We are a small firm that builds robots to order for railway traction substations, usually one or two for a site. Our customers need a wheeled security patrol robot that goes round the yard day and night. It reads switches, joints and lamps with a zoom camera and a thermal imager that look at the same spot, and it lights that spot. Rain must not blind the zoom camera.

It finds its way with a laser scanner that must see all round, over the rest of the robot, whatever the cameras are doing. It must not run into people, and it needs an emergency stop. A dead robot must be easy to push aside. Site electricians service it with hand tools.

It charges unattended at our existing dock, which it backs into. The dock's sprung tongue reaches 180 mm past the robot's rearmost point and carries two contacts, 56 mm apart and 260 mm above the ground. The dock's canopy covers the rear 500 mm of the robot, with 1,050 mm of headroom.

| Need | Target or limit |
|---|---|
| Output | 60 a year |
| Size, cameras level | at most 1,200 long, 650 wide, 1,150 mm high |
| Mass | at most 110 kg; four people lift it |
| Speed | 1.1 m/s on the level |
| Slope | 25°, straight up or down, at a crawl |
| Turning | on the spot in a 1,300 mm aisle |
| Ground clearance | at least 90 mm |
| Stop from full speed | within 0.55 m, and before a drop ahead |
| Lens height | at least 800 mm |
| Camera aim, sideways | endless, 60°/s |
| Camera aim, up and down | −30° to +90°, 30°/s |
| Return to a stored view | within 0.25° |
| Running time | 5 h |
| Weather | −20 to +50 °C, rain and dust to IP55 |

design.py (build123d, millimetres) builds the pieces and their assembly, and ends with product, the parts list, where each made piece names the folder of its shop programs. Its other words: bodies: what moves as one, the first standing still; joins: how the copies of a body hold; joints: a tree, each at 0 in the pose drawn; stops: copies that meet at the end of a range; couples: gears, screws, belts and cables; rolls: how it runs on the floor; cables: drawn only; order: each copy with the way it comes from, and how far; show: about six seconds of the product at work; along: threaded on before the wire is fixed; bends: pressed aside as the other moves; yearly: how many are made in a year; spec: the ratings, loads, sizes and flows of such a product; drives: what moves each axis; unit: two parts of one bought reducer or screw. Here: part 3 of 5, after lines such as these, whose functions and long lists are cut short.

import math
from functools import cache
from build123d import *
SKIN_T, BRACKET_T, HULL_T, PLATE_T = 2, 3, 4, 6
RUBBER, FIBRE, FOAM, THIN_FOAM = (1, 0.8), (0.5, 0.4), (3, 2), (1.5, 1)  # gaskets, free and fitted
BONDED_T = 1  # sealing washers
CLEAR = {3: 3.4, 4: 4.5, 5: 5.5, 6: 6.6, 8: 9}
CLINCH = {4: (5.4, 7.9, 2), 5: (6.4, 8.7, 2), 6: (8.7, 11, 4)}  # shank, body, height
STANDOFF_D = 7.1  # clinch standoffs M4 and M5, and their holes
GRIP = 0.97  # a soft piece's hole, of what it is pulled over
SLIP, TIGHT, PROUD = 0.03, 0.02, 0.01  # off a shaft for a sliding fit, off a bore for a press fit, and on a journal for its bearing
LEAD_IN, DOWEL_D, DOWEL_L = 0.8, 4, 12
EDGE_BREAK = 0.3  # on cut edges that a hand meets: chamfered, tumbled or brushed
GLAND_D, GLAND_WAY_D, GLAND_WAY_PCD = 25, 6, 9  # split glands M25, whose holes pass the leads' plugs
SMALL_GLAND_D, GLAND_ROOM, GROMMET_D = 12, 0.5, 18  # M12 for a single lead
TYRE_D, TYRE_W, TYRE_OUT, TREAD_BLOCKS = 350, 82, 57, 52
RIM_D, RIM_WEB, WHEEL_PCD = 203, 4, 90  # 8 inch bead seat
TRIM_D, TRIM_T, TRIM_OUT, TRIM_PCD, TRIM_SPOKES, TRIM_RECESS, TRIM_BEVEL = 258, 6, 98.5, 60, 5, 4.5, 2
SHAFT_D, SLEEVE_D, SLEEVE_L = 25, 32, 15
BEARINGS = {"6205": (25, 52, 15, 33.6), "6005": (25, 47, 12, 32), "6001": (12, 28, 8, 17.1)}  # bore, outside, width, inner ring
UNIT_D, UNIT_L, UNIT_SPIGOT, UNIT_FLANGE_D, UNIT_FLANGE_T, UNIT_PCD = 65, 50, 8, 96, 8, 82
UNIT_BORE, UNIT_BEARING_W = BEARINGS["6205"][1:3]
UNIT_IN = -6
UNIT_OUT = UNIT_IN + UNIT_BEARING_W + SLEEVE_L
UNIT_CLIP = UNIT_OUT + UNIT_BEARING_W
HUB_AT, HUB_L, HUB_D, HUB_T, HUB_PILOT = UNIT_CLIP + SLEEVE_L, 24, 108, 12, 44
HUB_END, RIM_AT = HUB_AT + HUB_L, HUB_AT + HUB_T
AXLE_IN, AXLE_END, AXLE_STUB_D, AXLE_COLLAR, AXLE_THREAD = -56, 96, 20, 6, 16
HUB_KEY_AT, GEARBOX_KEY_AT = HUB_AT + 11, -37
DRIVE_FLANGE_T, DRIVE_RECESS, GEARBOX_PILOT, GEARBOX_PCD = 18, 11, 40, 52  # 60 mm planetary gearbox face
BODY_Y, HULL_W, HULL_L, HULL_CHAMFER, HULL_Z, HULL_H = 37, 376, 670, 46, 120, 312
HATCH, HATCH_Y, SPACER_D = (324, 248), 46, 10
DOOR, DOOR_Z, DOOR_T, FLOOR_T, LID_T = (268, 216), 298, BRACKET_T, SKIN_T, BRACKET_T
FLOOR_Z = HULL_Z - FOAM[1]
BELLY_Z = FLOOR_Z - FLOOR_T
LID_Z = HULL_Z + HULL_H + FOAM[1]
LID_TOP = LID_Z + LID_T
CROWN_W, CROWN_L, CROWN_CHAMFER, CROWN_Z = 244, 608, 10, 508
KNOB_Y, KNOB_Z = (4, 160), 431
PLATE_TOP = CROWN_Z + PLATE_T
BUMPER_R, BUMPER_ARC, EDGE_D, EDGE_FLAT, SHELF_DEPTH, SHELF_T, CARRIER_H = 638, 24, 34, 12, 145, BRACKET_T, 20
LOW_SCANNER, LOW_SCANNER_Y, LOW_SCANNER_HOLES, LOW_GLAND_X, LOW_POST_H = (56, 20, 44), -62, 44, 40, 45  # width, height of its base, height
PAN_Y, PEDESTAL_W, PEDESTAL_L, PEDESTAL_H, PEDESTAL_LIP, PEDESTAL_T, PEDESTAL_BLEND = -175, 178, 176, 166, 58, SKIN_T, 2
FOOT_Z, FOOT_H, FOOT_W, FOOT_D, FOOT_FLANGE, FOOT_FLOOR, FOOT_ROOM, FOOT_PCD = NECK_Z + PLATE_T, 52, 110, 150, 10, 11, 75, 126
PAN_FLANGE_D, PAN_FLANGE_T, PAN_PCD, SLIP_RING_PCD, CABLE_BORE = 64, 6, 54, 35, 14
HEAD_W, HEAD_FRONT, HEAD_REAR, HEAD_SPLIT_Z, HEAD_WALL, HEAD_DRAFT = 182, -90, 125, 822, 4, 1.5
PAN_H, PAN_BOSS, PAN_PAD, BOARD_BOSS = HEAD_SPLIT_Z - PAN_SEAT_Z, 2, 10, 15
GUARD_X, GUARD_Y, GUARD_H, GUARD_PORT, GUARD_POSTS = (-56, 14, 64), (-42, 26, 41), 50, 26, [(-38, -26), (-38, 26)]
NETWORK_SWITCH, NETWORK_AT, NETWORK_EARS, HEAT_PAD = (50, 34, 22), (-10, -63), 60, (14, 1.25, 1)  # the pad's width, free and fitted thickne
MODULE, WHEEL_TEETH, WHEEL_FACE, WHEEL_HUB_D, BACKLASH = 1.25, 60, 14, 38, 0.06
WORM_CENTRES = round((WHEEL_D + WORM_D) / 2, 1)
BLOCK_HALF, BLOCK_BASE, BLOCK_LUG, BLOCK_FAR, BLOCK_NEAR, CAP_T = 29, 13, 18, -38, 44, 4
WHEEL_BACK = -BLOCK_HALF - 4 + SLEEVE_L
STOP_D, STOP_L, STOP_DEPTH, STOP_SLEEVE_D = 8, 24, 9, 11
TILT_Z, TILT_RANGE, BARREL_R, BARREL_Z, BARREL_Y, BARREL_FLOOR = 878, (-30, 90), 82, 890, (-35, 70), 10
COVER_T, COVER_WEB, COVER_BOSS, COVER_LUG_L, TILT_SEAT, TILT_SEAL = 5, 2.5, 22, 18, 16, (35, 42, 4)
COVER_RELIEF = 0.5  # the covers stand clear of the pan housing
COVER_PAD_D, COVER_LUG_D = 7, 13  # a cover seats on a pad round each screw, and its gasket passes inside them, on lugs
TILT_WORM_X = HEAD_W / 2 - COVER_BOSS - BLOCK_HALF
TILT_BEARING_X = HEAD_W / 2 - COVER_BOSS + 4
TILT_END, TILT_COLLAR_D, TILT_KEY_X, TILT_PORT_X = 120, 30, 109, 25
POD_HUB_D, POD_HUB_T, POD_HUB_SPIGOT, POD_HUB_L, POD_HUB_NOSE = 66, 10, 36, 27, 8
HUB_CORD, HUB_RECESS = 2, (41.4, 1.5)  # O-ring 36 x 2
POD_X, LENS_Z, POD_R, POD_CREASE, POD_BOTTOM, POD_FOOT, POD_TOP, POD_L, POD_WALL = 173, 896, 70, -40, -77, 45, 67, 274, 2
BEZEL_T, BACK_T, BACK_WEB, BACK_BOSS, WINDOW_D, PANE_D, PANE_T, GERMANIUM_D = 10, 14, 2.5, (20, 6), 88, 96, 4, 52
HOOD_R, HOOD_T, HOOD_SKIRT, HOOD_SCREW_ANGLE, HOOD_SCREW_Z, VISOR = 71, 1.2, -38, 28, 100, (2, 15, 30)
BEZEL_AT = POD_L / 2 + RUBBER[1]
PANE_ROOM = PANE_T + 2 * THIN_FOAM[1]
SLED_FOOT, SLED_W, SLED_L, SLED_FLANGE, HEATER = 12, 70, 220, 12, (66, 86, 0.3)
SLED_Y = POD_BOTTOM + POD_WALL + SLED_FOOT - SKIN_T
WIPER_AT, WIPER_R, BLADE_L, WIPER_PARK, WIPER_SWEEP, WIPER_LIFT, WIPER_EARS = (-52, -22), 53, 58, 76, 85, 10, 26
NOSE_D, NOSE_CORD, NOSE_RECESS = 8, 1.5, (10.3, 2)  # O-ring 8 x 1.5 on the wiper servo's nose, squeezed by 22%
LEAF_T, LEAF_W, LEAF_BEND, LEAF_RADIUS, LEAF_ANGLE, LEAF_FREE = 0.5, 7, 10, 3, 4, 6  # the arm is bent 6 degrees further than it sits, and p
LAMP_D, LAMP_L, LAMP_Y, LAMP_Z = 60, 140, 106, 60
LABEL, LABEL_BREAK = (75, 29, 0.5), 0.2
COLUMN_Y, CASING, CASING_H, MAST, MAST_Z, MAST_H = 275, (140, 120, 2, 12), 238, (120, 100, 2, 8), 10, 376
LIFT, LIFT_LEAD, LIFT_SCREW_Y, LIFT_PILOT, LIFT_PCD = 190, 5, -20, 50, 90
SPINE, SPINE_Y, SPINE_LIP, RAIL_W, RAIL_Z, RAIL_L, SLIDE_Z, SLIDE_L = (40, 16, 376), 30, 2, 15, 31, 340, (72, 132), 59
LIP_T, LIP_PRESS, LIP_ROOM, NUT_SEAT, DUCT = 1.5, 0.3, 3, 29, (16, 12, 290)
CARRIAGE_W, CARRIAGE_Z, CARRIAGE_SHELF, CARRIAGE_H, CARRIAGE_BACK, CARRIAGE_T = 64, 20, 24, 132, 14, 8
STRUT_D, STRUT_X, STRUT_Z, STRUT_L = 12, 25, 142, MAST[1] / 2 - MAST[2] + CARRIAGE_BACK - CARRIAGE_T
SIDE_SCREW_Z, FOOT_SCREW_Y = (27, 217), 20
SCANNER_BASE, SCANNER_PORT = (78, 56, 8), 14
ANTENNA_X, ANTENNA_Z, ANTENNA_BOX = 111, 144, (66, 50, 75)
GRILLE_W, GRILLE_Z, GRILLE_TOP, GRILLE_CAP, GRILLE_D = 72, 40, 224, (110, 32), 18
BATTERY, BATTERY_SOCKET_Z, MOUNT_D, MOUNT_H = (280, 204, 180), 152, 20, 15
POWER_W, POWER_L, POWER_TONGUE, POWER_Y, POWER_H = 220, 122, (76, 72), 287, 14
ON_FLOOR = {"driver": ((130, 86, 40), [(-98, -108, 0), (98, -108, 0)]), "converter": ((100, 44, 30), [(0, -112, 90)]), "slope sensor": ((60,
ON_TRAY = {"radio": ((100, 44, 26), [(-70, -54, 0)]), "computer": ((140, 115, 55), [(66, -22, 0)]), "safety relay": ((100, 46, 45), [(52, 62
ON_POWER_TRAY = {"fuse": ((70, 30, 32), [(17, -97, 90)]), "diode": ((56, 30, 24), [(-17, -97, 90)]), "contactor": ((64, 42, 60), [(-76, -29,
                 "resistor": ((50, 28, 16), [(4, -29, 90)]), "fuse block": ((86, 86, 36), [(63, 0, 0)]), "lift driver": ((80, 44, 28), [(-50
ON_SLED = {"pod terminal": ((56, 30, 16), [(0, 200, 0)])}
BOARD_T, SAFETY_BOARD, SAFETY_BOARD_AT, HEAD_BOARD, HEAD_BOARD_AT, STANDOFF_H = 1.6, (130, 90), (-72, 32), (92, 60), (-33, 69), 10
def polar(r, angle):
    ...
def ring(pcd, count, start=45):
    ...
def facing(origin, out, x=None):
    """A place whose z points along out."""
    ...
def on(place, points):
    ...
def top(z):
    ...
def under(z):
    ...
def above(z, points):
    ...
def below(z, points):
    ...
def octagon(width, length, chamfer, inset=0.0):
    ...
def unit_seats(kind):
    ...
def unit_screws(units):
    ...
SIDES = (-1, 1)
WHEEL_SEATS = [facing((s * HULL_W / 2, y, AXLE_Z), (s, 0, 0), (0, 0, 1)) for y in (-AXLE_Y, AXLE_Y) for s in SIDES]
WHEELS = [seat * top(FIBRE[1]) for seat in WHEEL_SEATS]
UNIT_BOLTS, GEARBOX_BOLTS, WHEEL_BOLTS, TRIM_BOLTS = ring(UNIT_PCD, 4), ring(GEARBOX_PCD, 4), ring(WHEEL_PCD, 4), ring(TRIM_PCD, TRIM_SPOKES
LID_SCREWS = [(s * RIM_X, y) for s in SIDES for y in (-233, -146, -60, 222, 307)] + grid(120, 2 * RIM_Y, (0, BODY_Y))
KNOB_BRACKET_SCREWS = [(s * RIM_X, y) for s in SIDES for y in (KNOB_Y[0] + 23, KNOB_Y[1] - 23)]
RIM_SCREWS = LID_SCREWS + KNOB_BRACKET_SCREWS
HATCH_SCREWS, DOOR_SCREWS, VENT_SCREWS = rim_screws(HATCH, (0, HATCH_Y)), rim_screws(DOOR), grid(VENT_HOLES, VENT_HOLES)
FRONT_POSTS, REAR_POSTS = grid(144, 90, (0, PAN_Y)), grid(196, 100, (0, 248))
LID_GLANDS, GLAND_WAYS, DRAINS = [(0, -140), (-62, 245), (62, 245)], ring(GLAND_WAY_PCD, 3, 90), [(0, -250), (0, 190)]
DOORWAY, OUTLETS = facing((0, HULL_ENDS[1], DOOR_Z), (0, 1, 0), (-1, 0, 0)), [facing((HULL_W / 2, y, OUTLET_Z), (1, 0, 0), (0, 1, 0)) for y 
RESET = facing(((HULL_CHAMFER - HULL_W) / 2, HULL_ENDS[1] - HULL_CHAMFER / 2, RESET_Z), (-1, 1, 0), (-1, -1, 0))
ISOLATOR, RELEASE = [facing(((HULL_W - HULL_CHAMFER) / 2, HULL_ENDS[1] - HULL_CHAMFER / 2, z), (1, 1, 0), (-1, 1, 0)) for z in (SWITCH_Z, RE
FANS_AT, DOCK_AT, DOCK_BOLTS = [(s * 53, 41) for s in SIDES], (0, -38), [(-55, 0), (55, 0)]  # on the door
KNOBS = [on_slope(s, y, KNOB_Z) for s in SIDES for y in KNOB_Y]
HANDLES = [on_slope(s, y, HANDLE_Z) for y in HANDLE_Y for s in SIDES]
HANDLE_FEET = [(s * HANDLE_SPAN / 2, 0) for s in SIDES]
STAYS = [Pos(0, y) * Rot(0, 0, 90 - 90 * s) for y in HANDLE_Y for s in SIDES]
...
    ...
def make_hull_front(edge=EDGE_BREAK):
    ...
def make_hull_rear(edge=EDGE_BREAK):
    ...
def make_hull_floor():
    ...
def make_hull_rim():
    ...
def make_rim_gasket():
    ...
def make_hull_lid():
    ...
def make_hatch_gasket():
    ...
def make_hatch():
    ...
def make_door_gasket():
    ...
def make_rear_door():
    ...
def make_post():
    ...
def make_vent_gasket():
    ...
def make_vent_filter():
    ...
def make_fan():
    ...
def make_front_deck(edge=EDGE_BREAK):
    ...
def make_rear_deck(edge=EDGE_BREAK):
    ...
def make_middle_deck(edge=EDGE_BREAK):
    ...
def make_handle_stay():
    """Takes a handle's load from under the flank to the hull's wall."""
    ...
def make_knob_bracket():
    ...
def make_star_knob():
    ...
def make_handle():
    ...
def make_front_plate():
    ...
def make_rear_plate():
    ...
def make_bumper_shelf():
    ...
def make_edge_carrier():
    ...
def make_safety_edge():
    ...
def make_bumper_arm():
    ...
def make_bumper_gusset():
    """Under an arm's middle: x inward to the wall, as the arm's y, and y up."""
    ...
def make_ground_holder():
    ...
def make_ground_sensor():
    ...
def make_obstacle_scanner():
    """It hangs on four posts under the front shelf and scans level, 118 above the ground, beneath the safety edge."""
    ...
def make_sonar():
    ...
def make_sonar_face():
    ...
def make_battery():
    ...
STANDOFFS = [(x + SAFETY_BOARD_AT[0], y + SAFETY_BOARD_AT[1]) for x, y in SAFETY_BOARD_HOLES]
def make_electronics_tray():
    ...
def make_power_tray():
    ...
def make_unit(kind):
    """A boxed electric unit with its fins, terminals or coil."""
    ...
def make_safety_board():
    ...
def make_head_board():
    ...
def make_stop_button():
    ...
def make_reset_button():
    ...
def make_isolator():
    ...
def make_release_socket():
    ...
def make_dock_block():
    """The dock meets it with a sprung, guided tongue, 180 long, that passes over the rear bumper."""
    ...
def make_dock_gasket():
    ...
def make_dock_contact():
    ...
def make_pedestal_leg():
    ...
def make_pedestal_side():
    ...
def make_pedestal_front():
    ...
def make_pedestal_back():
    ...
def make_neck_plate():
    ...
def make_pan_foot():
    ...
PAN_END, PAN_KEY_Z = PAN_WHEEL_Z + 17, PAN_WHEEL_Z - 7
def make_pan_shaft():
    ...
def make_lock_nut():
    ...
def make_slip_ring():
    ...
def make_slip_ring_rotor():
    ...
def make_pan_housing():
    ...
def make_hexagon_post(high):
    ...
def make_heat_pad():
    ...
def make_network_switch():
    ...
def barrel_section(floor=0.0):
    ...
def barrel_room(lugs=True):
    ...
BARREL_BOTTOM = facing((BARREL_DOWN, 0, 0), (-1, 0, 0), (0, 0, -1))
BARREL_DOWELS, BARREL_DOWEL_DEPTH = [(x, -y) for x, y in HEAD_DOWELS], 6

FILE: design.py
def make_tilt_housing():
    half, seal = BARREL_L / 2, BARREL_L / 2 - THIN_FOAM[1]
    with BuildPart() as housing:
        pad(barrel_section() - barrel_room(), -seal, seal)
        pad([disc(COVER_PAD_D, p) for p in COVER_SCREWS], -half, half)
        pocket(barrel_room(lugs=False), COVER_LUG_L - half, half - COVER_LUG_L)
        pocket(oblong(116, 130, 12, (0, -20)), -BARREL_FLOOR - 1, 0, BARREL_BOTTOM)
        drill(on(BARREL_BOTTOM, [(x, -y) for x, y in HEAD_BOLTS]), 5, BARREL_FLOOR + 3)
        drill(on(BARREL_BOTTOM, BARREL_DOWELS[:1]), DOWEL_D, BARREL_DOWEL_DEPTH)
        pocket(dowel_slot(BARREL_DOWELS[1]), -BARREL_DOWEL_DEPTH, 0, BARREL_BOTTOM)
        for places in (above(half, COVER_SCREWS), below(-half, COVER_SCREWS)):
            tap_blind(places, 4, 9)
        drill(above(half, COVER_DOWELS) + below(-half, COVER_DOWELS), DOWEL_D, 8)  # H7 for m6 dowels
    return housing.part


def make_cover_gasket():
    with BuildPart() as gasket:
        pad(barrel_section(COVER_RELIEF) - barrel_room(), 0, THIN_FOAM[0])
        drill(above(THIN_FOAM[0], COVER_SCREWS), GRIP * COVER_PAD_D, THIN_FOAM[0])
        drill(above(THIN_FOAM[0], COVER_DOWELS), GRIP * DOWEL_D, THIN_FOAM[0])
    return gasket.part


DOWEL_SLOT = slot(DOWEL_D, DOWEL_D + 2, COVER_DOWELS[1])


def cover_recesses(s):
    """Where a cover is milled down to its web."""
    r, low, (front, rear) = BARREL_R - 16, BARREL_DOWN + BARREL_FLOOR + 2, BARREL_Y
    high = BARREL_UP + r
    if s > 0:
        return [outline((low, 52, 8), (high, 52, 8), (high, rear + r, r), (low, rear + r, 50)), oblong(24, 56, 8, (WORM_CENTRES, 2))]
    return [outline((low, front - r, 50), (high, front - r, r), (high, rear + r, r), (low, rear + r, 50)) - disc(60)]


def side_cover(s):
    """Adds a cover whose outer face is z = 0 and whose boss stands toward s; it seats a 6005 bearing, and a 35 x 42 x 4 seal that runs on the pod's hub."""
    inward = above if s > 0 else below
    pad(barrel_section(COVER_RELIEF), 0, s * COVER_T)
    chamfer(faces().sort_by(Axis.Z)[-(s < 0)].edges(), EDGE_BREAK)
    pad(disc(60), 0, s * COVER_BOSS)
    if s > 0:
        pad(outline((-42, -58, 10), (0, -58, 10), (25, -40, 12), (77, -40, 6), (77, 44, 6), (-42, 44, 30)), 0, COVER_BOSS)
    pocket(cover_recesses(s), *sorted((s * COVER_WEB, s * COVER_BOSS)))
    boss = inward(s * COVER_BOSS, [(0, 0)])
    drill(boss, BEARINGS["6005"][1] - TIGHT, TILT_SEAT + 0.2 * (s < 0))
    drill(boss, TILT_SEAL[1], TILT_SEAT + 4.5)
    drill(boss, TILT_SEAL[0] + 2, COVER_BOSS)
    lead_in(boss, BEARINGS["6005"][1] - TIGHT)
    lead_in([boss[0] * top(-TILT_SEAT - 0.2 * (s < 0))], TILT_SEAL[1])
    drill(inward(s * COVER_T, COVER_SCREWS), CLEAR[4], COVER_T)
    drill(inward(s * COVER_T, COVER_DOWELS[:1]), DOWEL_D, COVER_T)
    pocket(DOWEL_SLOT, 0, s * COVER_T)


def make_drive_cover():
    with BuildPart() as cover:
        side_cover(1)
        tap_blind(above(COVER_BOSS, BLOCK_TAPS), 5, 10)
        tap_blind(on(TILT_HOME * top(COVER_BOSS), HOME_SCREWS), 3, 7.5)
        drill(above(COVER_BOSS, TILT_STOPS), STOP_D - TIGHT, STOP_DEPTH + 1)
    return cover.part


def make_plain_cover():
    with BuildPart() as cover:
        side_cover(-1)
    return cover.part


TILT_COLLAR = (WHEEL_FACE / 2 - TILT_WORM_X, TILT_BEARING_X)
TILT_KEYS = (-TILT_KEY_X, -TILT_WORM_X - 5, TILT_KEY_X)


def make_tilt_shaft():
    r, collar, bore = (SHAFT_D - SLIP) / 2, TILT_COLLAR_D / 2, CABLE_BORE / 2
    with BuildPart() as shaft:
        turned((bore + 1, -TILT_END), (r - 1, -TILT_END), (r, 2 - TILT_END), (r, TILT_COLLAR[0]), (collar, TILT_COLLAR[0]), (collar, TILT_COLLAR[1]), (r, TILT_COLLAR[1]),
               (r, TILT_END - 2), (r - 1, TILT_END), (bore + 1, TILT_END), (bore, TILT_END - 1), (bore, 1 - TILT_END))
        for z in TILT_KEYS:
            pocket(key_face("head"), 0, 6, key_place("head", SHAFT_D, z))
        pocket(slot(12, 44), -collar, 0, facing((collar, 0, TILT_PORT_X), (1, 0, 0), (0, 1, 0)))  # the cables' way in
    return shaft.part


def make_pod_hub():
    """z = 0 lies on the pod's wall. The nose passes the cover's seal and stops on the bearing, so the keyway ends inside the head."""
    r, spigot, bore, inner = POD_HUB_D / 2, POD_HUB_SPIGOT / 2 - 0.05, SHAFT_D / 2, POD_HUB_T - POD_HUB_L
    nose, end = TILT_SEAL[0] / 2, POD_HUB_T + POD_HUB_NOSE
    with BuildPart() as hub:
        turned((bore + 0.5, inner), (spigot - 1, inner), (spigot, inner + 1), (spigot, 0), (r, 0), (r, POD_HUB_T - 0.5), (r - 0.5, POD_HUB_T),
               (nose, POD_HUB_T), (nose, end - 1.4), (nose - 1.4, end), (bore + 0.5, end), (bore, end - 0.5), (bore, inner + 0.5))
        pocket(keyway("head", SHAFT_D), inner, end)
        drill(above(POD_HUB_T, POD_HUB_BOLTS), CLEAR[4], POD_HUB_T)
        drill(above(POD_HUB_T, POD_HUB_BOLTS), 8, 4.5)
        drill([place * top(r - bore) for place in HUB_SET_SCREWS], 5, r - bore + 2)
    return hub.part


# Pods
def pod_outline(grow=0.0):
    r, bottom = POD_R + grow, POD_BOTTOM - grow
    return outline(*mirrored([(POD_FOOT + grow / 2, bottom, 6), (r, POD_CREASE - grow / 3, 10), (r, r, r)]))


def pod_crown(grow=0.0):
    return (pod_outline(grow) & oblong(200, 200, at=(0, POD_TOP + grow - 100))).face()


def pod_room():
    """Between the four screw ports, the hub's pad and the lands of the hood's screws."""
    ports = [Pos(x, y) * Rot(0, 0, math.degrees(math.atan2(y + 16 * (y < 0), x))) * shape for x, y in POD_PORTS for shape in (disc(9), oblong(16, 3, at=(8, 0)))]
    lands = [Rot(0, 0, s * HOOD_SCREW_ANGLE) * oblong(10, 8, at=(0, HOOD_R - 1.5)) for s in SIDES]
    room = (pod_crown(-POD_WALL) - ports - lands - oblong(10, 46, 2, (POD_R - 1.5, TILT_Z - LENS_Z))).face()
    return room.fillet_2d(1, [v for v in room.vertices() if any(5 < math.dist((v.X, v.Y), p) < 14 or abs(math.dist((v.X, v.Y), p) - 4.5) < 1e-3 for p in POD_PORTS) and v.X < POD_R - 7])


def pod_opening():
    """What a gasket leaves open, on either pod."""
    x = POD_R - 7
    return outline(*mirrored([(POD_FOOT - 2, POD_BOTTOM + POD_WALL + 0.5, 3), (53.5, -58.5, 2), (44.5, -53, 3), (47, -44, 3), (x, -41, 3), (x, 8, 3), (x + 3, 12, 3), (62.5, 24, 2), (45, 26, 4), (47, 38, 4),
                              (53, 41, 1.5), (41, 54.5, 60), (20, POD_TOP - 3, 30)]))


def pod_section():
    ridges = [(disc(2 * HOOD_R) & Rot(0, 0, s * HOOD_SCREW_ANGLE) * oblong(12, 20, at=(0, HOOD_R))).face() for s in SIDES]
    runners = [slot(3, 8, (s * (POD_FOOT - 4), POD_BOTTOM)) for s in SIDES]
    return (pod_crown() + ridges + runners).face() - pod_room()


def make_pod_shell():
    with BuildPart() as shell:
        pad(pod_section(), -POD_L / 2, POD_L / 2)
        drill([POD_HUB_FACE * top(1)], POD_HUB_SPIGOT, 10)
        drill([POD_HUB_FACE], *HUB_RECESS)
        lead_in([POD_HUB_FACE * top(-HUB_RECESS[1])], POD_HUB_SPIGOT)
        drill(SLED_FEET, CLEAR[4], POD_WALL)
        drill(on(POD_HUB_FACE, POD_HUB_BOLTS), 4, 8)
        drill(HOOD_SCREWS, 4, 8)
        tap_blind(above(POD_L / 2, POD_PORTS) + below(-POD_L / 2, POD_PORTS), 4, 13)
    return shell.part


def make_pod_gasket():
    with BuildPart() as gasket:  # 40 Shore A
        pad(pod_crown() - pod_opening(), 0, RUBBER[0])
        drill(above(RUBBER[0], POD_PORTS), CLEAR[4], RUBBER[0])
    return gasket.part


def bezel():
    pad(pod_outline(), 0, BEZEL_T)
    drill([top(BEZEL_T)], WINDOW_D, BEZEL_T)
    chamfer(edges().group_by(Axis.Z)[-1] + faces().sort_by(Axis.Z)[0].outer_wire().edges(), EDGE_BREAK)
    drill([under(0)], PANE_D + 0.4, PANE_ROOM)
    drill(above(BEZEL_T, POD_PORTS), CLEAR[4], BEZEL_T)
    drill(above(BEZEL_T, POD_PORTS), 8, 4.5)
    tap_blind(below(0, SLED_SCREWS), 3, 7)


def make_camera_bezel():
    with BuildPart() as front:
        bezel()
        drill(above(BEZEL_T, [WIPER_AT]), NOSE_D, BEZEL_T)
        drill(below(0, [WIPER_AT]), *NOSE_RECESS)
        tap_blind(on(WIPER_MOUNT * under(0), WIPER_SCREWS), 3, 7)
    return front.part


def make_thermal_bezel():
    with BuildPart() as front:
        bezel()
    return front.part


def back_recess():
    x = POD_R - 8
    return outline(*mirrored([(POD_FOOT - 3, POD_BOTTOM + 4, 6), (POD_FOOT - 3, -42, 6), (x, -42, 6), (x, 22, 6), (POD_FOOT - 2, 22, 6), (POD_FOOT - 2, 50, 8), (20, POD_TOP - 4, 8)]))


def make_pod_back():
    with BuildPart() as back:
        pad(pod_outline(4), -BACK_T, 0)
        chamfer(back.edges().group_by(Axis.Z)[0], 3)
        pocket(back_recess(), BACK_WEB - BACK_T, 0)
        pad(disc(BACK_BOSS[0], BACK_PORT), -BACK_T, BACK_BOSS[1] - BACK_T)
        drill(above(0, POD_PORTS), CLEAR[4], BACK_T)
        drill(below(-BACK_T, POD_PORTS), 8, BACK_T - 5.5)
        drill(above(0, [BACK_PORT]), 12, BACK_T)
    return back.part


def visor():
    """The hood from the side: x up, y forward."""
    front, crown = BEZEL_AT + BEZEL_T, HOOD_R + HOOD_T + 2
    edge = Edge.make_three_point_arc((HOOD_SKIRT, front + VISOR[0]), (0, front + VISOR[1]), (crown, front + VISOR[2]))
    return Face(Wire([edge, *Wire.make_polygon([(crown, front + VISOR[2]), (crown, 3 - BEZEL_AT), (HOOD_SKIRT, 3 - BEZEL_AT), (HOOD_SKIRT, front + VISOR[0])], close=False).edges()]))


HOOD_NOTCH = POD_HUB_D + 6


def hood(s):
    """Adds a hood that clears the hub on side s."""
    r = HOOD_R + HOOD_T
    inner, outer = [outline((x, HOOD_SKIRT), (x, x, x), (-x, x, x), (-x, HOOD_SKIRT)) for x in (HOOD_R, r)]
    pad(outer - inner, -POD_L, POD_L)
    pad(visor(), -2 * r, 2 * r, Plane.YZ.location, Mode.INTERSECT)
    notch = TILT_Z - LENS_Z + HOOD_NOTCH / 2
    pocket(outline((0, 0), (2 * r, 2 * r * notch / HOOD_R), (2 * r, -r), (0, -r)), -HOOD_NOTCH / 2, HOOD_NOTCH / 2, Rot(0, 90 - 90 * s, 0))
    break_cuts(rim_edges(HOOD_T), HOOD_T, EDGE_BREAK)
    drill([place * top(HOOD_T + 1) for place in HOOD_SCREWS], CLEAR[4], HOOD_T + 2)


def make_camera_hood():
    with BuildPart() as sunshade:
        hood(1)
        drill([place * top(1) for place in LAMP_SCREWS], CLEAR[4], HOOD_T + 2)
    return sunshade.part


def make_thermal_hood():
    with BuildPart() as sunshade:
        hood(-1)
    return sunshade.part


def pane_profile():
    front, step = BEZEL_T - THIN_FOAM[1], WINDOW_D / 2 - 1
    return [(PANE_D / 2, 0), (PANE_D / 2, PANE_T), (step, PANE_T), (step, front)], front


def make_camera_window():
    rim, front = pane_profile()
    with BuildPart() as window:
        turned((0, 0), *rim, (0, front))
    return window.part


def make_window_mount():
    rim, front = pane_profile()
    r = GERMANIUM_D / 2
    with BuildPart() as mount:
        turned((r + 3, 0), *rim, (r + 1, front), (r, front - 1), (r, front - 2), (r + 3, front - 2))
    return mount.part


def make_germanium_window():
    with BuildPart() as window:
        pad(disc(GERMANIUM_D + 5.6), -3, 0)
    return window.part


def make_window_gasket():
    with BuildPart() as gasket:
        pad(disc(PANE_D) - disc(WINDOW_D), 0, THIN_FOAM[0])
    return gasket.part


def make_camera_sled():
    """A channel whose upright holds the window in, and whose two feet are screwed to the pod's floor; z = 0 lies on the bezel's back."""
    half, flat = SLED_W / 2, SLED_W / 2 - 3 * SKIN_T
    with BuildPart() as sled:
        pad(bent([(SLED_Y, -SLED_L), (SLED_Y, 0), (SLED_Y + 12, 0)][::-1], SKIN_T), -flat, flat, Plane.YZ.location)
        pad(bent(mirrored([(-half, SLED_Y + SLED_FLANGE), (-half, SLED_Y)]), SKIN_T), -SLED_L, -20)
        pad([disc(104), oblong(2 * flat, 20, at=(0, SLED_Y + 18)), slot(12, 24, (0, 49)), slot(124, 12, (0, 2))], -SKIN_T, 0)
        drill([top(0)], WINDOW_D, SKIN_T)
        drill(above(0, [WIPER_AT]), 12, SKIN_T)
        drill(above(0, SLED_SCREWS), CLEAR[3], SKIN_T)
        drill(SLED_UNDER, CLEAR[4], SKIN_T)
        drill(on(SLED_TOP, unit_screws(ON_SLED)), CLEAR[4], SKIN_T)
        drill([top(-BEZEL_AT) * foot * top(-POD_WALL) for foot in SLED_FEET], STANDOFF_D, SLED_FOOT)
    return sled.part


SLED_UNDER = [facing((x, SLED_Y, z), (0, -1, 0)) for x, z in CAMERA_SCREWS]


def camera_cradle():
    pad(oblong(30, 36, at=(0, SLED_Y + SKIN_T + 18)), -120, -60)
    drill([place * top(-SKIN_T) for place in SLED_UNDER], 4, 8)

def make_zoom_camera():
    with BuildPart() as camera:
        pad(oblong(54, 62, 4), -135, -36)
        turned((0, -36), (25, -36), (25, -6), (21, -6), (19, -9), (0, -8))
        camera_cradle()
    return camera.part


def make_thermal_camera():
    with BuildPart() as camera:
        pad(oblong(46, 56, 4), -122, -58)
        turned((0, -58), (18, -58), (18, -42), (27, -32), (27, -6), (23, -6), (21, -9), (0, -8))
        camera_cradle()
    return camera.part


def make_wiper_servo():
    nose = NOSE_D / 2 - 0.02
    with BuildPart() as servo:  # its shoulder shuts the O-ring's recess, and two ears set its angle
        turned((2.1, BEZEL_T), (nose - 0.5, BEZEL_T), (nose, BEZEL_T - 1), (nose, 0), (5.5, 0), (5.5, -4), (9, -4), (9, -46), (0, -46), (0, -10), (2.1, -10))
        pad(slot(WIPER_EARS + 7, 7) - disc(4.2), -2, 0)
        drill(above(0, WIPER_SCREWS), CLEAR[3], 2)
    return servo.part


def double_d(grow):
    return (disc(4 + grow) & oblong(6, 3 + grow)).face()


def make_wiper_shaft():
    seat = BEZEL_T + WIPER_LIFT
    with BuildPart() as shaft:
        pad(disc(4), -9.9, seat)
        pad(double_d(0), seat, seat + 1.3)
        pad(disc(3), seat + 1.3, seat + 5.5)
    return shaft.part


LEAF_HUB_D, LEAF_TIP = 13, WIPER_R + 4
LEAF_SLOPE = math.tan(math.radians(LEAF_ANGLE))


def make_wiper_arm():
    """A leaf spring that presses the middle of the blade to the glass."""
    drop = (LEAF_TIP - LEAF_BEND) * LEAF_SLOPE
    corner = LEAF_BEND + LEAF_T * math.tan(math.radians(LEAF_ANGLE / 2))
    end = Vector(LEAF_TIP, -drop) + Vector(*polar(LEAF_T, 90 - LEAF_ANGLE))
    section = outline((0, 0), (LEAF_BEND, 0, LEAF_RADIUS), (LEAF_TIP, -drop), (end.X, end.Y), (corner, LEAF_T, LEAF_RADIUS + LEAF_T), (0, LEAF_T))
    with BuildPart() as arm:
        pad(section, -LEAF_W / 2, LEAF_W / 2, Plane.XZ.location)
        pad(disc(LEAF_HUB_D), 0, LEAF_T)
        pocket(double_d(0.15), 0, LEAF_T)
    return arm.part


def make_wiper_blade():
    """A thin lip under a stiff spine, which rocks on the saddle at its middle."""
    glass, seat = -WIPER_LIFT, lambda x: (x, (LEAF_BEND - x) * LEAF_SLOPE)
    half = [(0.3, glass), (0.4, glass + 3), (1.5, glass + 3), (1.5, glass + 5.5)]
    with BuildPart() as blade:
        pad(outline(*mirrored(half)), WIPER_R - BLADE_L / 2, WIPER_R + BLADE_L / 2, Plane.YZ.location)
        pad(outline((WIPER_R - 4, glass + 5.5), (WIPER_R + 4, glass + 5.5), seat(WIPER_R + 4), seat(WIPER_R - 4)), -LEAF_W / 2, LEAF_W / 2, Plane.XZ.location)
    return blade.part


def make_lamp():
    r, half, foot = LAMP_D / 2, LAMP_L / 2, HOOD_R + HOOD_T - LAMP_Y
    with BuildPart() as lamp:
        turned((0, -half), (r - 5, -half), (r, 5 - half), (r, half - 2), (r - 1, half), (r - 3, half), (r - 3, half - 4), (0, half - 4))
        pocket([Rot(0, 0, 15 * k) * oblong(4, 3, at=(r, 0)) for k in range(-4, 17)], 8 - half, half - 26)
        pad(oblong(12, 7, at=(0, foot + 3.5)), -42, 42)
        drill([Pos(0, foot - HOOD_R, -LAMP_Z) * place for place in LAMP_SCREWS], 4, 8)
    return lamp.part


LAMP_LEDS = ring(29, 3, 15)


def make_lamp_face():
    with BuildPart() as face:
        pad(disc(LAMP_D - 6), 0, 3)
        drill(above(3, LAMP_LEDS), 18, 3)
    return face.part


def make_lamp_lens():
    with BuildPart() as lens:
        turned((0, 0), (9, 0), (9, 3), (8, 3), (4, 1), (3, 1), (2, 2.5), (0, 3))
    return lens.part


def make_breather():
    with BuildPart() as breather:
        pad(disc(12), -6, 0)
        pad(hexagon(17), 0, 6)
    return breather.part


def make_name_plate():
    with BuildPart() as plate:
        pad(oblong(*LABEL[:2], 1), 0, LABEL[2])
        chamfer(plate.edges().group_by(Axis.Z)[-1], LABEL_BREAK)
    return plate.part


# Column
def box_section(width, depth, wall, r):
    return oblong(width, depth, r) - oblong(width - 2 * wall, depth - 2 * wall, r - wall)


def make_column_casing():
    wall = CASING[2]
    with BuildPart() as casing:
        pad(box_section(*CASING), 0, CASING_H)
        drill([p for side in CASING_SIDES for p in on(side, CASING_SCREWS)], CLEAR[5], wall)
        drill(CASING_NUTS, CLINCH[4][0], wall)
    return casing.part


def round_mast(gap):
    """Between the casing's outside and the mast."""
    return oblong(*CASING[:2], CASING[3]) - oblong(MAST[0] + 2 * gap, MAST[1] + 2 * gap, MAST[3] + gap)


def make_casing_top():
    with BuildPart() as frame:
        pad(round_mast(LIP_ROOM), 0, BRACKET_T)
    return frame.part


def make_mast_lip():
    with BuildPart() as lip:  # it wipes rain and grit off the mast and sheds them outside the casing
        pad(round_mast(-LIP_PRESS), 0, LIP_T)
    return lip.part


def make_casing_foot():
    x, half = CASING[0] / 2 - CASING[2], FOOT_SCREW_Y + 10
    with BuildPart() as foot:
        pad(bent([(x - 25, 0), (x, 0), (x, SIDE_SCREW_Z[0] + 12)], BRACKET_T), -half, half, Plane.XZ.location)
        drill(above(BRACKET_T, CASING_FOOT_SCREWS[2:]), CLEAR[4], BRACKET_T)
        drill(on(CASING_SIDES[1] * top(-CASING[2]), CASING_SCREWS[:2]), CLINCH[5][0], BRACKET_T)
    return foot.part


PAD_T = (CASING[0] - MAST[0]) / 2 - CASING[2] - 1


def make_guide_pad():
    with BuildPart() as guide:
        pad(oblong(60, 30, 4), -PAD_T, 0)
        chamfer(guide.edges().group_by(Axis.Z)[0], 1)
        drill([top(0)], 6, PAD_T)
    return guide.part


def make_mast():
    with BuildPart() as mast:
        pad(box_section(*MAST), MAST_Z, MAST_Z + MAST_H)
        drill(MAST_SCREWS, CLEAR[4], MAST[2])
        countersink(FLUSH_SCREWS, 3, MAST[2])
    return mast.part


def make_mast_cap():
    with BuildPart() as cap:
        pad(oblong(MAST[0], MAST[1], MAST[3]), 0, HULL_T)
        drill(above(HULL_T, SCANNER_SCREWS), 4, HULL_T)
        drill([top(HULL_T)], SCANNER_PORT, HULL_T)
    return cap.part


def make_scanner_gasket():
    length, width, r = SCANNER_BASE
    with BuildPart() as gasket:
        pad(oblong(length + 4, width + 4, r) - disc(SCANNER_PORT), 0, FOAM[0])
        drill(above(FOAM[0], SCANNER_SCREWS), GRIP * SPACER_D, FOAM[0])
    return gasket.part


def make_scanner():
    """It finds the robot's place, looking over the head with the mast raised; the obstacle scanner, sonars and ground sensors watch the way."""
    with BuildPart() as scanner:
        pad(oblong(*SCANNER_BASE), 0, 4)
        turned((0, 4), (27, 4), (27, 22), (25, 24), (24, 48, 3), (0, 48))
        drill(above(4, SCANNER_SCREWS), CLEAR[4], 4)
    return scanner.part


def make_spine():
    """The rail's seat, the edge that the rail is pushed against and the foot are milled square in one set-up."""
    width, depth, high = SPINE
    with BuildPart() as spine:
        pad(oblong(width, depth + SPINE_LIP, at=(0, SPINE_Y + (depth - SPINE_LIP) / 2)), 0, high)
        pocket(oblong(width, SPINE_LIP, at=((width - RAIL_W) / 2, SPINE_Y - SPINE_LIP / 2)), 0, high)
        tap_blind(RAIL_SCREWS, 3, 8)
        drill(LIFT_STOPS, STOP_D - TIGHT, depth)
        tap_blind(below(0, SPINE_BOLTS), 8, 16)
    return spine.part


DUCT_AT, DUCT_Z = ((SPINE[0] + DUCT[0]) / 2, SPINE_Y + SPINE[1] - DUCT[1] / 2), 6


def make_cable_duct():
    with BuildPart() as duct:  # on the spine's side, it holds the scanner's lead up to its loop
        pad(Pos(*DUCT_AT) * box_section(*DUCT[:2], 1, 1.5), DUCT_Z, DUCT_Z + DUCT[2])
    return duct.part


def make_rail():
    with BuildPart() as rail:  # MGN15
        pad(oblong(RAIL_W, 10, at=(0, SPINE_Y - 5)), RAIL_Z, RAIL_Z + RAIL_L)
        drill([place * top(10) for place in RAIL_SCREWS], 3.5, 10)
        drill([place * top(10) for place in RAIL_SCREWS], 6, 4.5)
    return rail.part


def make_rail_block():
    with BuildPart() as block:  # MGN15H
        pad(oblong(32, 12, 1, (0, CARRIAGE_BACK + 6)) - oblong(15.1, 10.1, at=(0, SPINE_Y - 5)), -SLIDE_L / 2, SLIDE_L / 2)
        drill([place * Rot(180, 0, 0) * top(5) for place in BLOCK_HOLES], 3, 5)
    return block.part


def make_lift_carriage():
    front, shelf, back = MAST[2] - MAST[1] / 2, CARRIAGE_Z + CARRIAGE_SHELF, CARRIAGE_BACK - CARRIAGE_T
    with BuildPart() as carriage:
        pad(outline((front, CARRIAGE_Z), (CARRIAGE_BACK, CARRIAGE_Z), (CARRIAGE_BACK, CARRIAGE_Z + CARRIAGE_H), (back, CARRIAGE_Z + CARRIAGE_H), (back, shelf), (front, shelf)), -CARRIAGE_W / 2, CARRIAGE_W / 2, Plane.YZ.location)
        drill(above(shelf, [(0, LIFT_SCREW_Y)]), NUT_SEAT, CARRIAGE_SHELF)  # wide: the nut is tightened where it runs free
        drill(above(shelf, NUT_BOLTS), 6, CARRIAGE_SHELF)
        drill([place * top(CARRIAGE_T) for place in SLIDE_SCREWS], CLEAR[3], CARRIAGE_T)
        drill(STRUTS, CLEAR[4], CARRIAGE_T)
        tap_blind([place * top(-MAST[2]) for place in MAST_SCREWS], 4, 12)
    return carriage.part


def make_mast_strut():
    with BuildPart() as strut:
        pad(disc(STRUT_D), 0, STRUT_L)
        tap_blind([top(STRUT_L)], 3, 10)
        tap_blind([under(0)], 4, 12)
    return strut.part


def make_lift_motor():
    with BuildPart() as motor:
        pad(outline(*octagon(80, 80, 4)), -PLATE_T - 62, -PLATE_T)
        pad(disc(LIFT_PILOT), -PLATE_T, 2)  # with the shaft's seal, it stands above the plate and its drains
        drill([top(2)], 16.2, 34)
        drill(above(-PLATE_T, ring(LIFT_PCD, 4)), 5, 12)
    return motor.part


def make_ball_screw():
    with BuildPart() as screw:
        turned((0, -31.9), (8, -31.9), (8, LIFT + 69), (7, LIFT + 70), (0, LIFT + 70))
    return screw.part


def make_ball_nut():
    with BuildPart() as nut:  # DIN 69051 form B
        pad((disc(48) & oblong(50, 40)).face(), CARRIAGE_Z - 10, CARRIAGE_Z)
        pad(disc(28), CARRIAGE_Z, CARRIAGE_Z + 32)
        drill([top(CARRIAGE_Z + 32)], 16.1, 42)
        drill(above(CARRIAGE_Z, ring(38, 4) + ring(38, 2, 0)), CLEAR[5], 10)
    return nut.part


def make_antenna_bracket():
    """On the casing's side: x along it, y up, z outward."""
    out, width, high = ANTENNA_BOX
    profile = lambda d, start: outline((ANTENNA_Z - high + d, start), (ANTENNA_Z - high + d, out - 26 - d / 2, 8), (ANTENNA_Z - 38 + d / 4, out - d, 8), (ANTENNA_Z - 3 * d, out - d, 2), (ANTENNA_Z - 3 * d, start))
    with BuildPart() as bracket:
        pad(profile(0, 0), -width / 2, width / 2, Plane.YZ.location)
        pocket(profile(3, 4), 3 - width / 2, width / 2 - 3, Plane.YZ.location)
        drill(above(4, ANTENNA_SCREWS), CLEAR[4], 4)
        drill(above(out, ANTENNA_SCREWS), 9, out - 4)
        drill([facing((0, ANTENNA_Z - high, LEAD_OUT), (0, -1, 0))], 10, 3)
        drill([ANTENNA_SEAT], 9, 9)
    return bracket.part


ANTENNA_SEAT = facing((0, ANTENNA_Z, ANTENNA_X - CASING[0] / 2), (0, 1, 0))


def make_antenna():
    coil = [p for z in (72, 77, 82, 87) for p in ((1, z), (4, z + 1), (4, z + 2.5), (1, z + 3.5))]
    with BuildPart() as antenna:
        turned((0, -10), (4, -10), (4, 0), (11, 0), (11, 8), (6, 12), (4.5, 14), (4.5, 30), (2, 48), (1, 50), *coil, (1, 232), (2, 233), (2, 240), (0, 240))
    return antenna.part


def make_speaker_grille():
    """On the casing's front: y up, z outward."""
    cap_w, cap_h = GRILLE_CAP
    with BuildPart() as grille:
        pad(oblong(GRILLE_W, GRILLE_TOP - GRILLE_Z, 3, (0, (GRILLE_TOP + GRILLE_Z) / 2 + 1)), 0, GRILLE_D)
        pad(oblong(cap_w, cap_h, 3, (0, GRILLE_TOP + cap_h / 2)), 0, GRILLE_D + 2)
        pocket(oblong(GRILLE_W - 6, GRILLE_TOP - GRILLE_Z - 20, 3, (0, (GRILLE_TOP + GRILLE_Z) / 2 + 6)), 0, GRILLE_D - 3)
        pocket(oblong(70, cap_h - 6, 3, (0, GRILLE_TOP + cap_h / 2)), 0, GRILLE_D - 1)
        pocket([slot(26, 3, (x, y)) for x in (-15, 15) for y in range(GRILLE_Z + 24, GRILLE_TOP - 6, 6)], GRILLE_D - 3, GRILLE_D)
        drill([facing((0, GRILLE_Z, LEAD_OUT - 1.5), (0, -1, 0))], 8, 17)  # the lead's way, and a drain
        drill(above(5, GRILLE_SCREWS), CLEAR[4], 5)
        drill(above(GRILLE_D + 2, GRILLE_SCREWS), 9, GRILLE_D - 3)
    return grille.part


def make_speaker():
    with BuildPart() as speaker:
        turned((0, -12), (12, -12), (12, -7), (27, -2), (30, -2), (30, 0), (26, 0), (8, -4), (0, -3))
    return speaker.part


def copies(shape, places):
    return [place * shape for place in places]


def each(frames, places):
    """Every place on every frame; a point stands for a place."""
    return [frame * (p if isinstance(p, Location) else Pos(*p)) for frame in frames for p in places]


PACK, LID = Pos(0, HATCH_Y, FLOOR_Z), top(LID_TOP)
TRAY, POWER_TRAY = PACK * top(BATTERY[2] + MOUNT_H), Pos(0, POWER_Y, BELLY_Z + POWER_H)
DOOR_SEAT = DOORWAY * top(FOAM[1])
INLETS, DOCK = each([DOOR_SEAT], above(DOOR_T, FANS_AT)), DOOR_SEAT * Pos(*DOCK_AT, DOOR_T)
DOCK_SEAT, LOUVRES = DOCK * top(THIN_FOAM[1]), each(INLETS + OUTLETS, [top(RUBBER[1])])
HATCH_SEAT = top(LID_TOP + FOAM[1])
GEARBOXES = each(WHEEL_SEATS, [top(-HULL_T - DRIVE_FLANGE_T)])
FOOT = Pos(0, PAN_Y, FOOT_Z)
BEZELS, BACKS = each(PODS, [top(BEZEL_AT)]), each(PODS, [top(-BEZEL_AT)])
POD_HUBS = each(SHELLS, [POD_HUB_FACE])
WORMS = each(WORM_DRIVES, [Rot(-90, 0, 0) * Rot(0, 0, -90)])
HOME_SWITCHES = [WORM_WHEELS[0] * top(-BLOCK_HALF), WORM_WHEELS[1] * top(-BLOCK_HALF) * TILT_HOME]
WIPER, LAMP = BEZELS[0] * Pos(*WIPER_AT), PODS[0] * Pos(0, LAMP_Y, LAMP_Z)
WIPER_ARM = WIPER * Rot(0, 0, WIPER_PARK) * top(BEZEL_T + WIPER_LIFT)
LIFT_AXIS, MAST_TOP = COLUMN * Pos(0, LIFT_SCREW_Y), COLUMN * top(MAST_Z + MAST_H)
SCANNER_SEAT, GUARD = MAST_TOP * top(HULL_T + FOAM[1]), PAN_SEAT * top(PAN_PAD + GUARD_H)
SONARS, GROUND_SENSORS = each(PEDESTAL_FACES[:1], above(BRACKET_T, SONAR_HOLES)), each(GROUND_HOLDERS, [GROUND_EYE])
GUIDE_PADS = [COLUMN * side * Pos(0, SIDE_SCREW_Z[1], -CASING[2]) for side in CASING_SIDES]
HALF_TURNS = [Rot(0, 0, 180), Location()]  # right, left
HEAD_BOARD_PLACE = PAN_SEAT * Pos(*HEAD_BOARD_AT, BOARD_BOSS)
NETWORK_PLACE, SAFETY_BOARD_PLACE = PAN_SEAT * Pos(*NETWORK_AT, BOARD_BOSS), TRAY * Pos(*SAFETY_BOARD_AT, STANDOFF_H)
SLEDS, CASING_TOP = each(BEZELS, [SLED_TOP]), COLUMN * top(CASING_H)
STOPS = each([TILT], above(COVER_BOSS - HEAD_W / 2, TILT_STOPS)) + each([COLUMN], LIFT_STOPS)
LABEL_Z = 785


def squeezed(gasket, z=0):
    """A gasket is drawn free, about the middle of its gap, which starts at z."""
    return top(z - (gasket[0] - gasket[1]) / 2)


def unit_places(kind):
    carriers = [top(FLOOR_Z)] if kind in ON_FLOOR else SLEDS if kind in ON_SLED else [(TRAY if kind in ON_TRAY else POWER_TRAY) * top(SKIN_T)]
    return each(carriers, unit_seats(kind))


if __name__ == "__main__":
    assembly = Compound(children=[
        Location() * make_hull_front(),  # Hull front-1
        Location() * make_hull_rear(),  # Hull rear-1
        *copies(make_hull_rim(), [top(HULL_Z), top(HULL_Z + HULL_H - PLATE_T)]),  # Hull rim
        *copies(make_rim_gasket(), [squeezed(FOAM, FLOOR_Z), squeezed(FOAM, HULL_Z + HULL_H)]),  # Rim gasket
        *copies(make_ring(5.3, SPACER_D, FOAM[1]), above(FLOOR_Z, RIM_SCREWS) + above(HULL_Z + HULL_H, RIM_SCREWS) + on(LID, HATCH_SCREWS) + on(DOORWAY, DOOR_SCREWS)
                + each([MAST_TOP], above(HULL_T, SCANNER_SCREWS))),  # Gasket spacer
        top(BELLY_Z) * make_hull_floor(),  # Hull floor-1
        *screws("Floor screw", below(BELLY_Z - BONDED_T, RIM_SCREWS)),  # Floor screw, thread lock
        *copies(make_drain_valve(), above(FLOOR_Z, DRAINS)),  # Drain valve
        top(LID_Z) * make_hull_lid(),  # Hull lid-1
        *screws("Lid screw", above(LID_TOP + BONDED_T, LID_SCREWS)),  # Lid screw, thread lock
        squeezed(FOAM, LID_TOP) * make_hatch_gasket(),  # Hatch gasket-1
        HATCH_SEAT * make_hatch(),  # Hatch-1
        *screws("Hatch screw", each([HATCH_SEAT], above(SKIN_T, HATCH_SCREWS))),  # Hatch screw, thread lock
        DOORWAY * squeezed(FOAM) * make_door_gasket(),  # Door gasket-1
        DOOR_SEAT * make_rear_door(),  # Rear door-1
        *screws("Door screw", each([DOOR_SEAT], above(DOOR_T, DOOR_SCREWS))),  # Door screw, thread lock
        *copies(make_blind_nut(6), each(each(BUMPER_ARMS, ARM_BOLTS) + each(STAYS, STAY_BOLTS), [under(-HULL_T)])),  # Blind nut M6
        *copies(make_blind_nut(4), below(LID_Z, HATCH_SCREWS) + each([DOORWAY], below(-HULL_T, DOOR_SCREWS)) + each(OUTLETS, below(-HULL_T, VENT_SCREWS))),  # Blind nut M4
        *copies(make_clinch_nut(6), each([FOOT], below(-PLATE_T, FOOT_BOLTS)) + each(KNOBS, [under(-SKIN_T - BRACKET_T)])),  # Clinch nut M6
        *copies(make_clinch_nut(4), [COLUMN * place * under(-CASING[2]) for place in CASING_NUTS]),  # Clinch nut M4
        *copies(make_clinch_nut(5), each([PEDESTAL], below(PEDESTAL_H - PEDESTAL_T, NECK_SCREWS)) + each(each([COLUMN], CASING_SIDES), below(-CASING[2] - BRACKET_T, CASING_SCREWS[:2]))),  # Clinch nut M5
        *copies(make_split_gland(), HULL_GLANDS[:1] + on(LID, LID_GLANDS)),  # Split gland
        *copies(make_nut(GLAND_D, 32, 5), [HULL_GLANDS[0] * under(-HULL_T), *below(LID_Z, LID_GLANDS)]),  # Gland nut
        *copies(make_gland(), [BACKS[0] * Pos(*BACK_PORT) * under(-BACK_T), HULL_GLANDS[1], LOW_GLAND]),  # Cable gland
        *copies(make_nut(SMALL_GLAND_D, 15, 3), each([HULL_GLANDS[1], LOW_GLAND], [under(-HULL_T)])),  # Small gland nut

        *copies(make_bearing_housing(), UNITS),  # Bearing housing
        *copies(make_inner_ring("6205"), each(UNITS, [top(UNIT_IN), top(UNIT_OUT)])),  # Main bearing inner ring
        *copies(make_outer_ring("6205"), each(UNITS, [top(UNIT_IN), top(UNIT_OUT)])),  # Main bearing outer ring
        *copies(make_spacer_sleeve(), each(UNITS, [top(UNIT_OUT - SLEEVE_L), top(UNIT_CLIP)]) + each(WORM_WHEELS, [top(WHEEL_BACK - SLEEVE_L)])),  # Spacer sleeve
        *copies(make_circlip(), each(UNITS, [top(UNIT_CLIP + 0.1)])),  # Circlip
        *copies(make_lip_seal(SLEEVE_D, UNIT_BORE, 7), each(UNITS, [top(UNIT_CLIP + 3)])),  # Axle seal
        *copies(make_flange_gasket(), each(WHEEL_SEATS, [squeezed(FIBRE)])),  # Flange gasket
        *copies(make_ring(6.7, 11, BONDED_T), each(WHEELS, above(UNIT_FLANGE_T, UNIT_BOLTS)) + below(BELLY_Z, FLOOR_BOLTS) + below(LID_Z, FRONT_POSTS + REAR_POSTS)),  # Bonded seal M6
        *screws("Bearing housing screw", each(WHEELS, above(UNIT_FLANGE_T + BONDED_T, UNIT_BOLTS))),  # Bearing housing screw, thread lock
        *copies(make_axle(), WHEELS),  # Axle
        *copies(make_key("hub"), each(WHEELS, [key_place("hub", SHAFT_D, HUB_KEY_AT)])),  # Hub key
        *copies(make_key("gearbox"), each(WHEELS, [key_place("gearbox", AXLE_STUB_D, GEARBOX_KEY_AT)])),  # Gearbox key
        *copies(make_wheel_hub(), each(WHEELS, [top(HUB_AT)])),  # Wheel hub
        *copies(make_ring(17, 40, 6), each(WHEELS, [top(HUB_END)])),  # Axle washer
        *copies(make_nut(AXLE_THREAD, 24, 8), each(WHEELS, [top(HUB_END + 6)])),  # Axle nut, thread lock
        *copies(make_rim(), each(WHEELS, [top(TYRE_OUT)])),  # Wheel rim
        *copies(make_tyre(), each(WHEELS, [top(TYRE_OUT)])),  # Tyre
        *screws("Wheel bolt", each(WHEELS, above(RIM_AT + RIM_WEB, WHEEL_BOLTS))),  # Wheel bolt, thread lock
        *copies(make_wheel_trim(), each(WHEELS, [top(TRIM_OUT)])),  # Wheel trim
        *screws("Trim screw", each(WHEELS, above(TRIM_OUT + 3, TRIM_BOLTS))),  # Trim screw, thread lock
        *copies(make_drive_flange(), GEARBOXES),  # Drive flange
        *copies(make_gear_motor(), GEARBOXES),  # Wheel gear motor
        *copies(make_gear_motor_output(), GEARBOXES),  # Gear motor output
        *screws("Gearbox screw", each(GEARBOXES, above(DRIVE_FLANGE_T - DRIVE_RECESS, GEARBOX_BOLTS))),  # Gearbox screw, thread lock

        PACK * make_battery(),  # Battery-1
        *screws("Battery bolt", below(BELLY_Z - BONDED_T, FLOOR_BOLTS)),  # Battery bolt, thread lock
        *copies(make_rubber_mount(), each([PACK], above(BATTERY[2], TRAY_BOLTS))),  # Rubber mount
        TRAY * make_electronics_tray(),  # Electronics tray-1
        *copies(make_blind_standoff(), above(BELLY_Z, FLOOR_STANDOFFS)),  # Blind standoff
        POWER_TRAY * make_power_tray(),  # Power tray-1
        *copies(make_ring(5.7, 10, BONDED_T), below(BELLY_Z, RIM_SCREWS) + on(LID, LID_SCREWS)),  # Bonded seal M5
        *copies(make_ring(4.5, 8, BONDED_T), below(BELLY_Z, unit_screws(ON_FLOOR)) + each(LOUVRES[:2], above(2, VENT_SCREWS)) + each(PODS, SLED_FEET)
                + each([SCANNER_SEAT], above(4, SCANNER_SCREWS))),  # Bonded seal M4
        *screws("Tray bolt", each([TRAY], above(SKIN_T, TRAY_BOLTS)) + each([POWER_TRAY], above(SKIN_T, POWER_BOLTS))),  # Tray bolt, thread lock
        *copies(make_unit("driver"), unit_places("driver")),  # Wheel driver
        *copies(make_unit("converter"), unit_places("converter")),  # Converter
        *copies(make_unit("slope sensor"), unit_places("slope sensor")),  # Slope sensor
        *copies(make_unit("radio"), unit_places("radio")),  # Radio
        *copies(make_unit("computer"), unit_places("computer")),  # Computer
        *copies(make_unit("safety relay"), unit_places("safety relay")),  # Safety relay
        *copies(make_unit("fuse"), unit_places("fuse")),  # Main fuse
        *copies(make_unit("diode"), unit_places("diode")),  # Charge diode
        *copies(make_unit("contactor"), unit_places("contactor")),  # Contactor
        *copies(make_unit("resistor"), unit_places("resistor")),  # Precharge resistor
        *copies(make_unit("fuse block"), unit_places("fuse block")),  # Fuse block
        *copies(make_unit("lift driver"), unit_places("lift driver")),  # Lift driver
        *copies(make_unit("pod terminal"), unit_places("pod terminal")),  # Pod terminal
        *screws("Unit screw", below(BELLY_Z - BONDED_T, unit_screws(ON_FLOOR)) + each([TRAY], below(0, unit_screws(ON_TRAY))) + each([POWER_TRAY], below(0, unit_screws(ON_POWER_TRAY)))
                + each(SLEDS, below(-SKIN_T, unit_screws(ON_SLED)))),  # Unit screw, thread lock
        *copies(make_ring(3, 4.2, STANDOFF_H), on(TRAY, STANDOFFS)),  # Standoff
        SAFETY_BOARD_PLACE * make_safety_board(),  # Safety board-1
        HEAD_BOARD_PLACE * make_head_board(),  # Head board-1
        *copies(make_heat_pad(), each([PAN_SEAT * squeezed(HEAT_PAD[1:], BOARD_BOSS - HEAT_PAD[2])], HEAT_BOSSES)),  # Heat pad
        NETWORK_PLACE * make_network_switch(),  # Network switch-1
        *screws("Board screw", each([SAFETY_BOARD_PLACE], above(BOARD_T, SAFETY_BOARD_HOLES)) + each([PAN_SEAT], above(BOARD_BOSS + BOARD_T, SCREW_BOSSES))),  # Board screw, thread lock
        ISOLATOR * make_isolator(),  # Isolator switch-1
        RELEASE * make_release_socket(),  # Brake release socket-1
        RESET * make_reset_button(),  # Reset button-1
        DOCK * squeezed(THIN_FOAM) * make_dock_gasket(),  # Dock gasket-1
        DOCK_SEAT * make_dock_block(),  # Charging block-1
        *copies(make_dock_contact(), each([DOCK_SEAT], DOCK_CONTACTS)),  # Charging contact
        *screws("Dock screw", each([DOCK], below(-DOOR_T, DOCK_BOLTS))),  # Dock screw, thread lock

        *copies(make_bumper_shelf(), BUMPERS),  # Bumper shelf
        *copies(make_edge_carrier(), BUMPERS),  # Edge carrier
        *copies(make_safety_edge(), BUMPERS),  # Safety edge
        *copies(make_bumper_arm(), BUMPER_ARMS),  # Bumper arm
        *copies(make_bumper_gusset(), each(BUMPER_ARMS, [Plane.YZ.location])),  # Bumper gusset
        *screws("Bumper bolt", each(BUMPER_ARMS, [bolt * top(HULL_T) for bolt in ARM_BOLTS])),  # Bumper bolt, thread lock
        *copies(make_ground_holder(), GROUND_HOLDERS),  # Ground sensor holder
        *copies(make_insert(4), each(GROUND_HOLDERS, GROUND_SCREWS)),  # Threaded insert
        *screws("Holder screw", each(GROUND_HOLDERS, above(SHELF_T, GROUND_SCREWS))),  # Holder screw, thread lock
        *copies(make_ground_sensor(), GROUND_SENSORS),  # Ground sensor
        BUMPERS[0] * top(-SHELF_T - LOW_POST_H) * make_obstacle_scanner(),  # Obstacle scanner-1
        *copies(make_hexagon_post(LOW_POST_H), each(BUMPERS[:1], above(-SHELF_T - LOW_POST_H, LOW_SCANNER_SCREWS))),  # Scanner post
        *screws("Obstacle scanner screw", on(BUMPERS[0], LOW_SCANNER_SCREWS)),  # Obstacle scanner screw, thread lock
        *copies(make_sonar(), SONARS),  # Ultrasonic sensor
        *copies(make_sonar_face(), SONARS),  # Ultrasonic transducer

        *copies(make_post(), on(LID, FRONT_POSTS + REAR_POSTS)),  # Post
        *screws("Post screw", below(LID_Z - BONDED_T, FRONT_POSTS + REAR_POSTS)),  # Post screw, thread lock
        *copies(make_fan(), each(INLETS, [top(-DOOR_T)])),  # Fan
        *copies(make_vent_gasket(), each(INLETS + OUTLETS, [squeezed(RUBBER)])),  # Vent gasket
        *copies(make_vent_filter(), LOUVRES),  # Vent filter
        *screws("Fan screw", each(LOUVRES[:2], above(2 + BONDED_T, VENT_SCREWS))),  # Fan screw
        *copies(make_nylon_nut(4), each(INLETS, below(-DOOR_T - 25, VENT_SCREWS))),  # Fan nut
        *screws("Outlet screw", each(LOUVRES[2:], above(2, VENT_SCREWS))),  # Outlet screw, thread lock
        *copies(make_knob_bracket(), [Pos(0, sum(KNOB_Y)) * HALF_TURNS[0], Location()]),  # Knob bracket
        *screws("Knob bracket screw", each([LID], above(BRACKET_T, KNOB_BRACKET_SCREWS))),  # Knob bracket screw, thread lock
        Location() * make_front_deck(),  # Front deck-1
        Location() * make_rear_deck(),  # Rear deck-1
        Location() * make_middle_deck(),  # Middle deck-1
        *copies(make_star_knob(), KNOBS),  # Star knob
        *copies(make_handle(), HANDLES),  # Handle
        *copies(make_handle_stay(), STAYS),  # Handle stay
        *screws("Handle screw", each(HANDLES, below(-SKIN_T - HULL_T, HANDLE_FEET))),  # Handle screw, thread lock
        *screws("Stay bolt", each(STAYS, [bolt * top(HULL_T) for bolt in STAY_BOLTS])),  # Stay bolt, thread lock
        STOP_BUTTON * make_stop_button(),  # Emergency stop button-1
        *copies(make_ring(22, 29, 5), [STOP_BUTTON * top(-SKIN_T - 5), *each([ISOLATOR, RELEASE, RESET], [top(-HULL_T - 5)])]),  # Ring nut
        top(CROWN_Z) * make_front_plate(),  # Front plate-1
        top(CROWN_Z) * make_rear_plate(),  # Rear plate-1
        *screws("Rear plate screw", above(PLATE_TOP, REAR_POSTS)),  # Rear plate screw, thread lock

        *copies(make_pedestal_leg(), each([PEDESTAL], HALF_TURNS)),  # Pedestal leg
        *copies(make_pedestal_side(), each([PEDESTAL], HALF_TURNS)),  # Pedestal side
        PEDESTAL_FACES[0] * make_pedestal_front(),  # Pedestal front-1
        PEDESTAL_FACES[1] * make_pedestal_back(),  # Pedestal back-1
        *screws("Pedestal bolt", above(PLATE_TOP + PEDESTAL_T, FRONT_POSTS)),  # Pedestal bolt, thread lock
        FOOT * top(-PLATE_T) * make_neck_plate(),  # Neck plate-1
        *screws("Neck screw", on(FOOT, NECK_SCREWS)),  # Neck screw, thread lock

        FOOT * make_pan_foot(),  # Pan foot-1
        *screws("Foot bolt", each([FOOT], above(FOOT_FLANGE, FOOT_BOLTS))),  # Foot bolt, thread lock
        FOOT * top(FOOT_H - 8.5) * make_lip_seal(UNIT_D, 80, 8),  # Pan seal-1
        FOOT * make_pan_shaft(),  # Pan shaft-1
        *screws("Pan shaft screw", each([FOOT], below(-PAN_FLANGE_T, PAN_BOLTS))),  # Pan shaft screw, thread lock
        FOOT * top(-PAN_FLANGE_T) * make_slip_ring(),  # Slip ring-1
        FOOT * top(-PAN_FLANGE_T) * make_slip_ring_rotor(),  # Slip ring rotor-1
        *screws("Slip ring screw", each([FOOT], below(-PAN_FLANGE_T - 2.5, SLIP_RING_SCREWS))),  # Slip ring screw, thread lock
        WORM_WHEELS[0] * top(WHEEL_FACE / 2) * make_lock_nut(),  # Lock nut, thread lock-1
        *copies(make_key("head"), [FOOT * key_place("head", SHAFT_D, PAN_KEY_Z), *[TILT * key_place("head", SHAFT_D, z) for z in TILT_KEYS]]),  # Head key
        PAN_SEAT * make_pan_housing(),  # Pan housing-1
        *screws("Neck flange screw", each([PAN_SEAT], below(-UNIT_FLANGE_T, UNIT_BOLTS))),  # Neck flange screw, thread lock
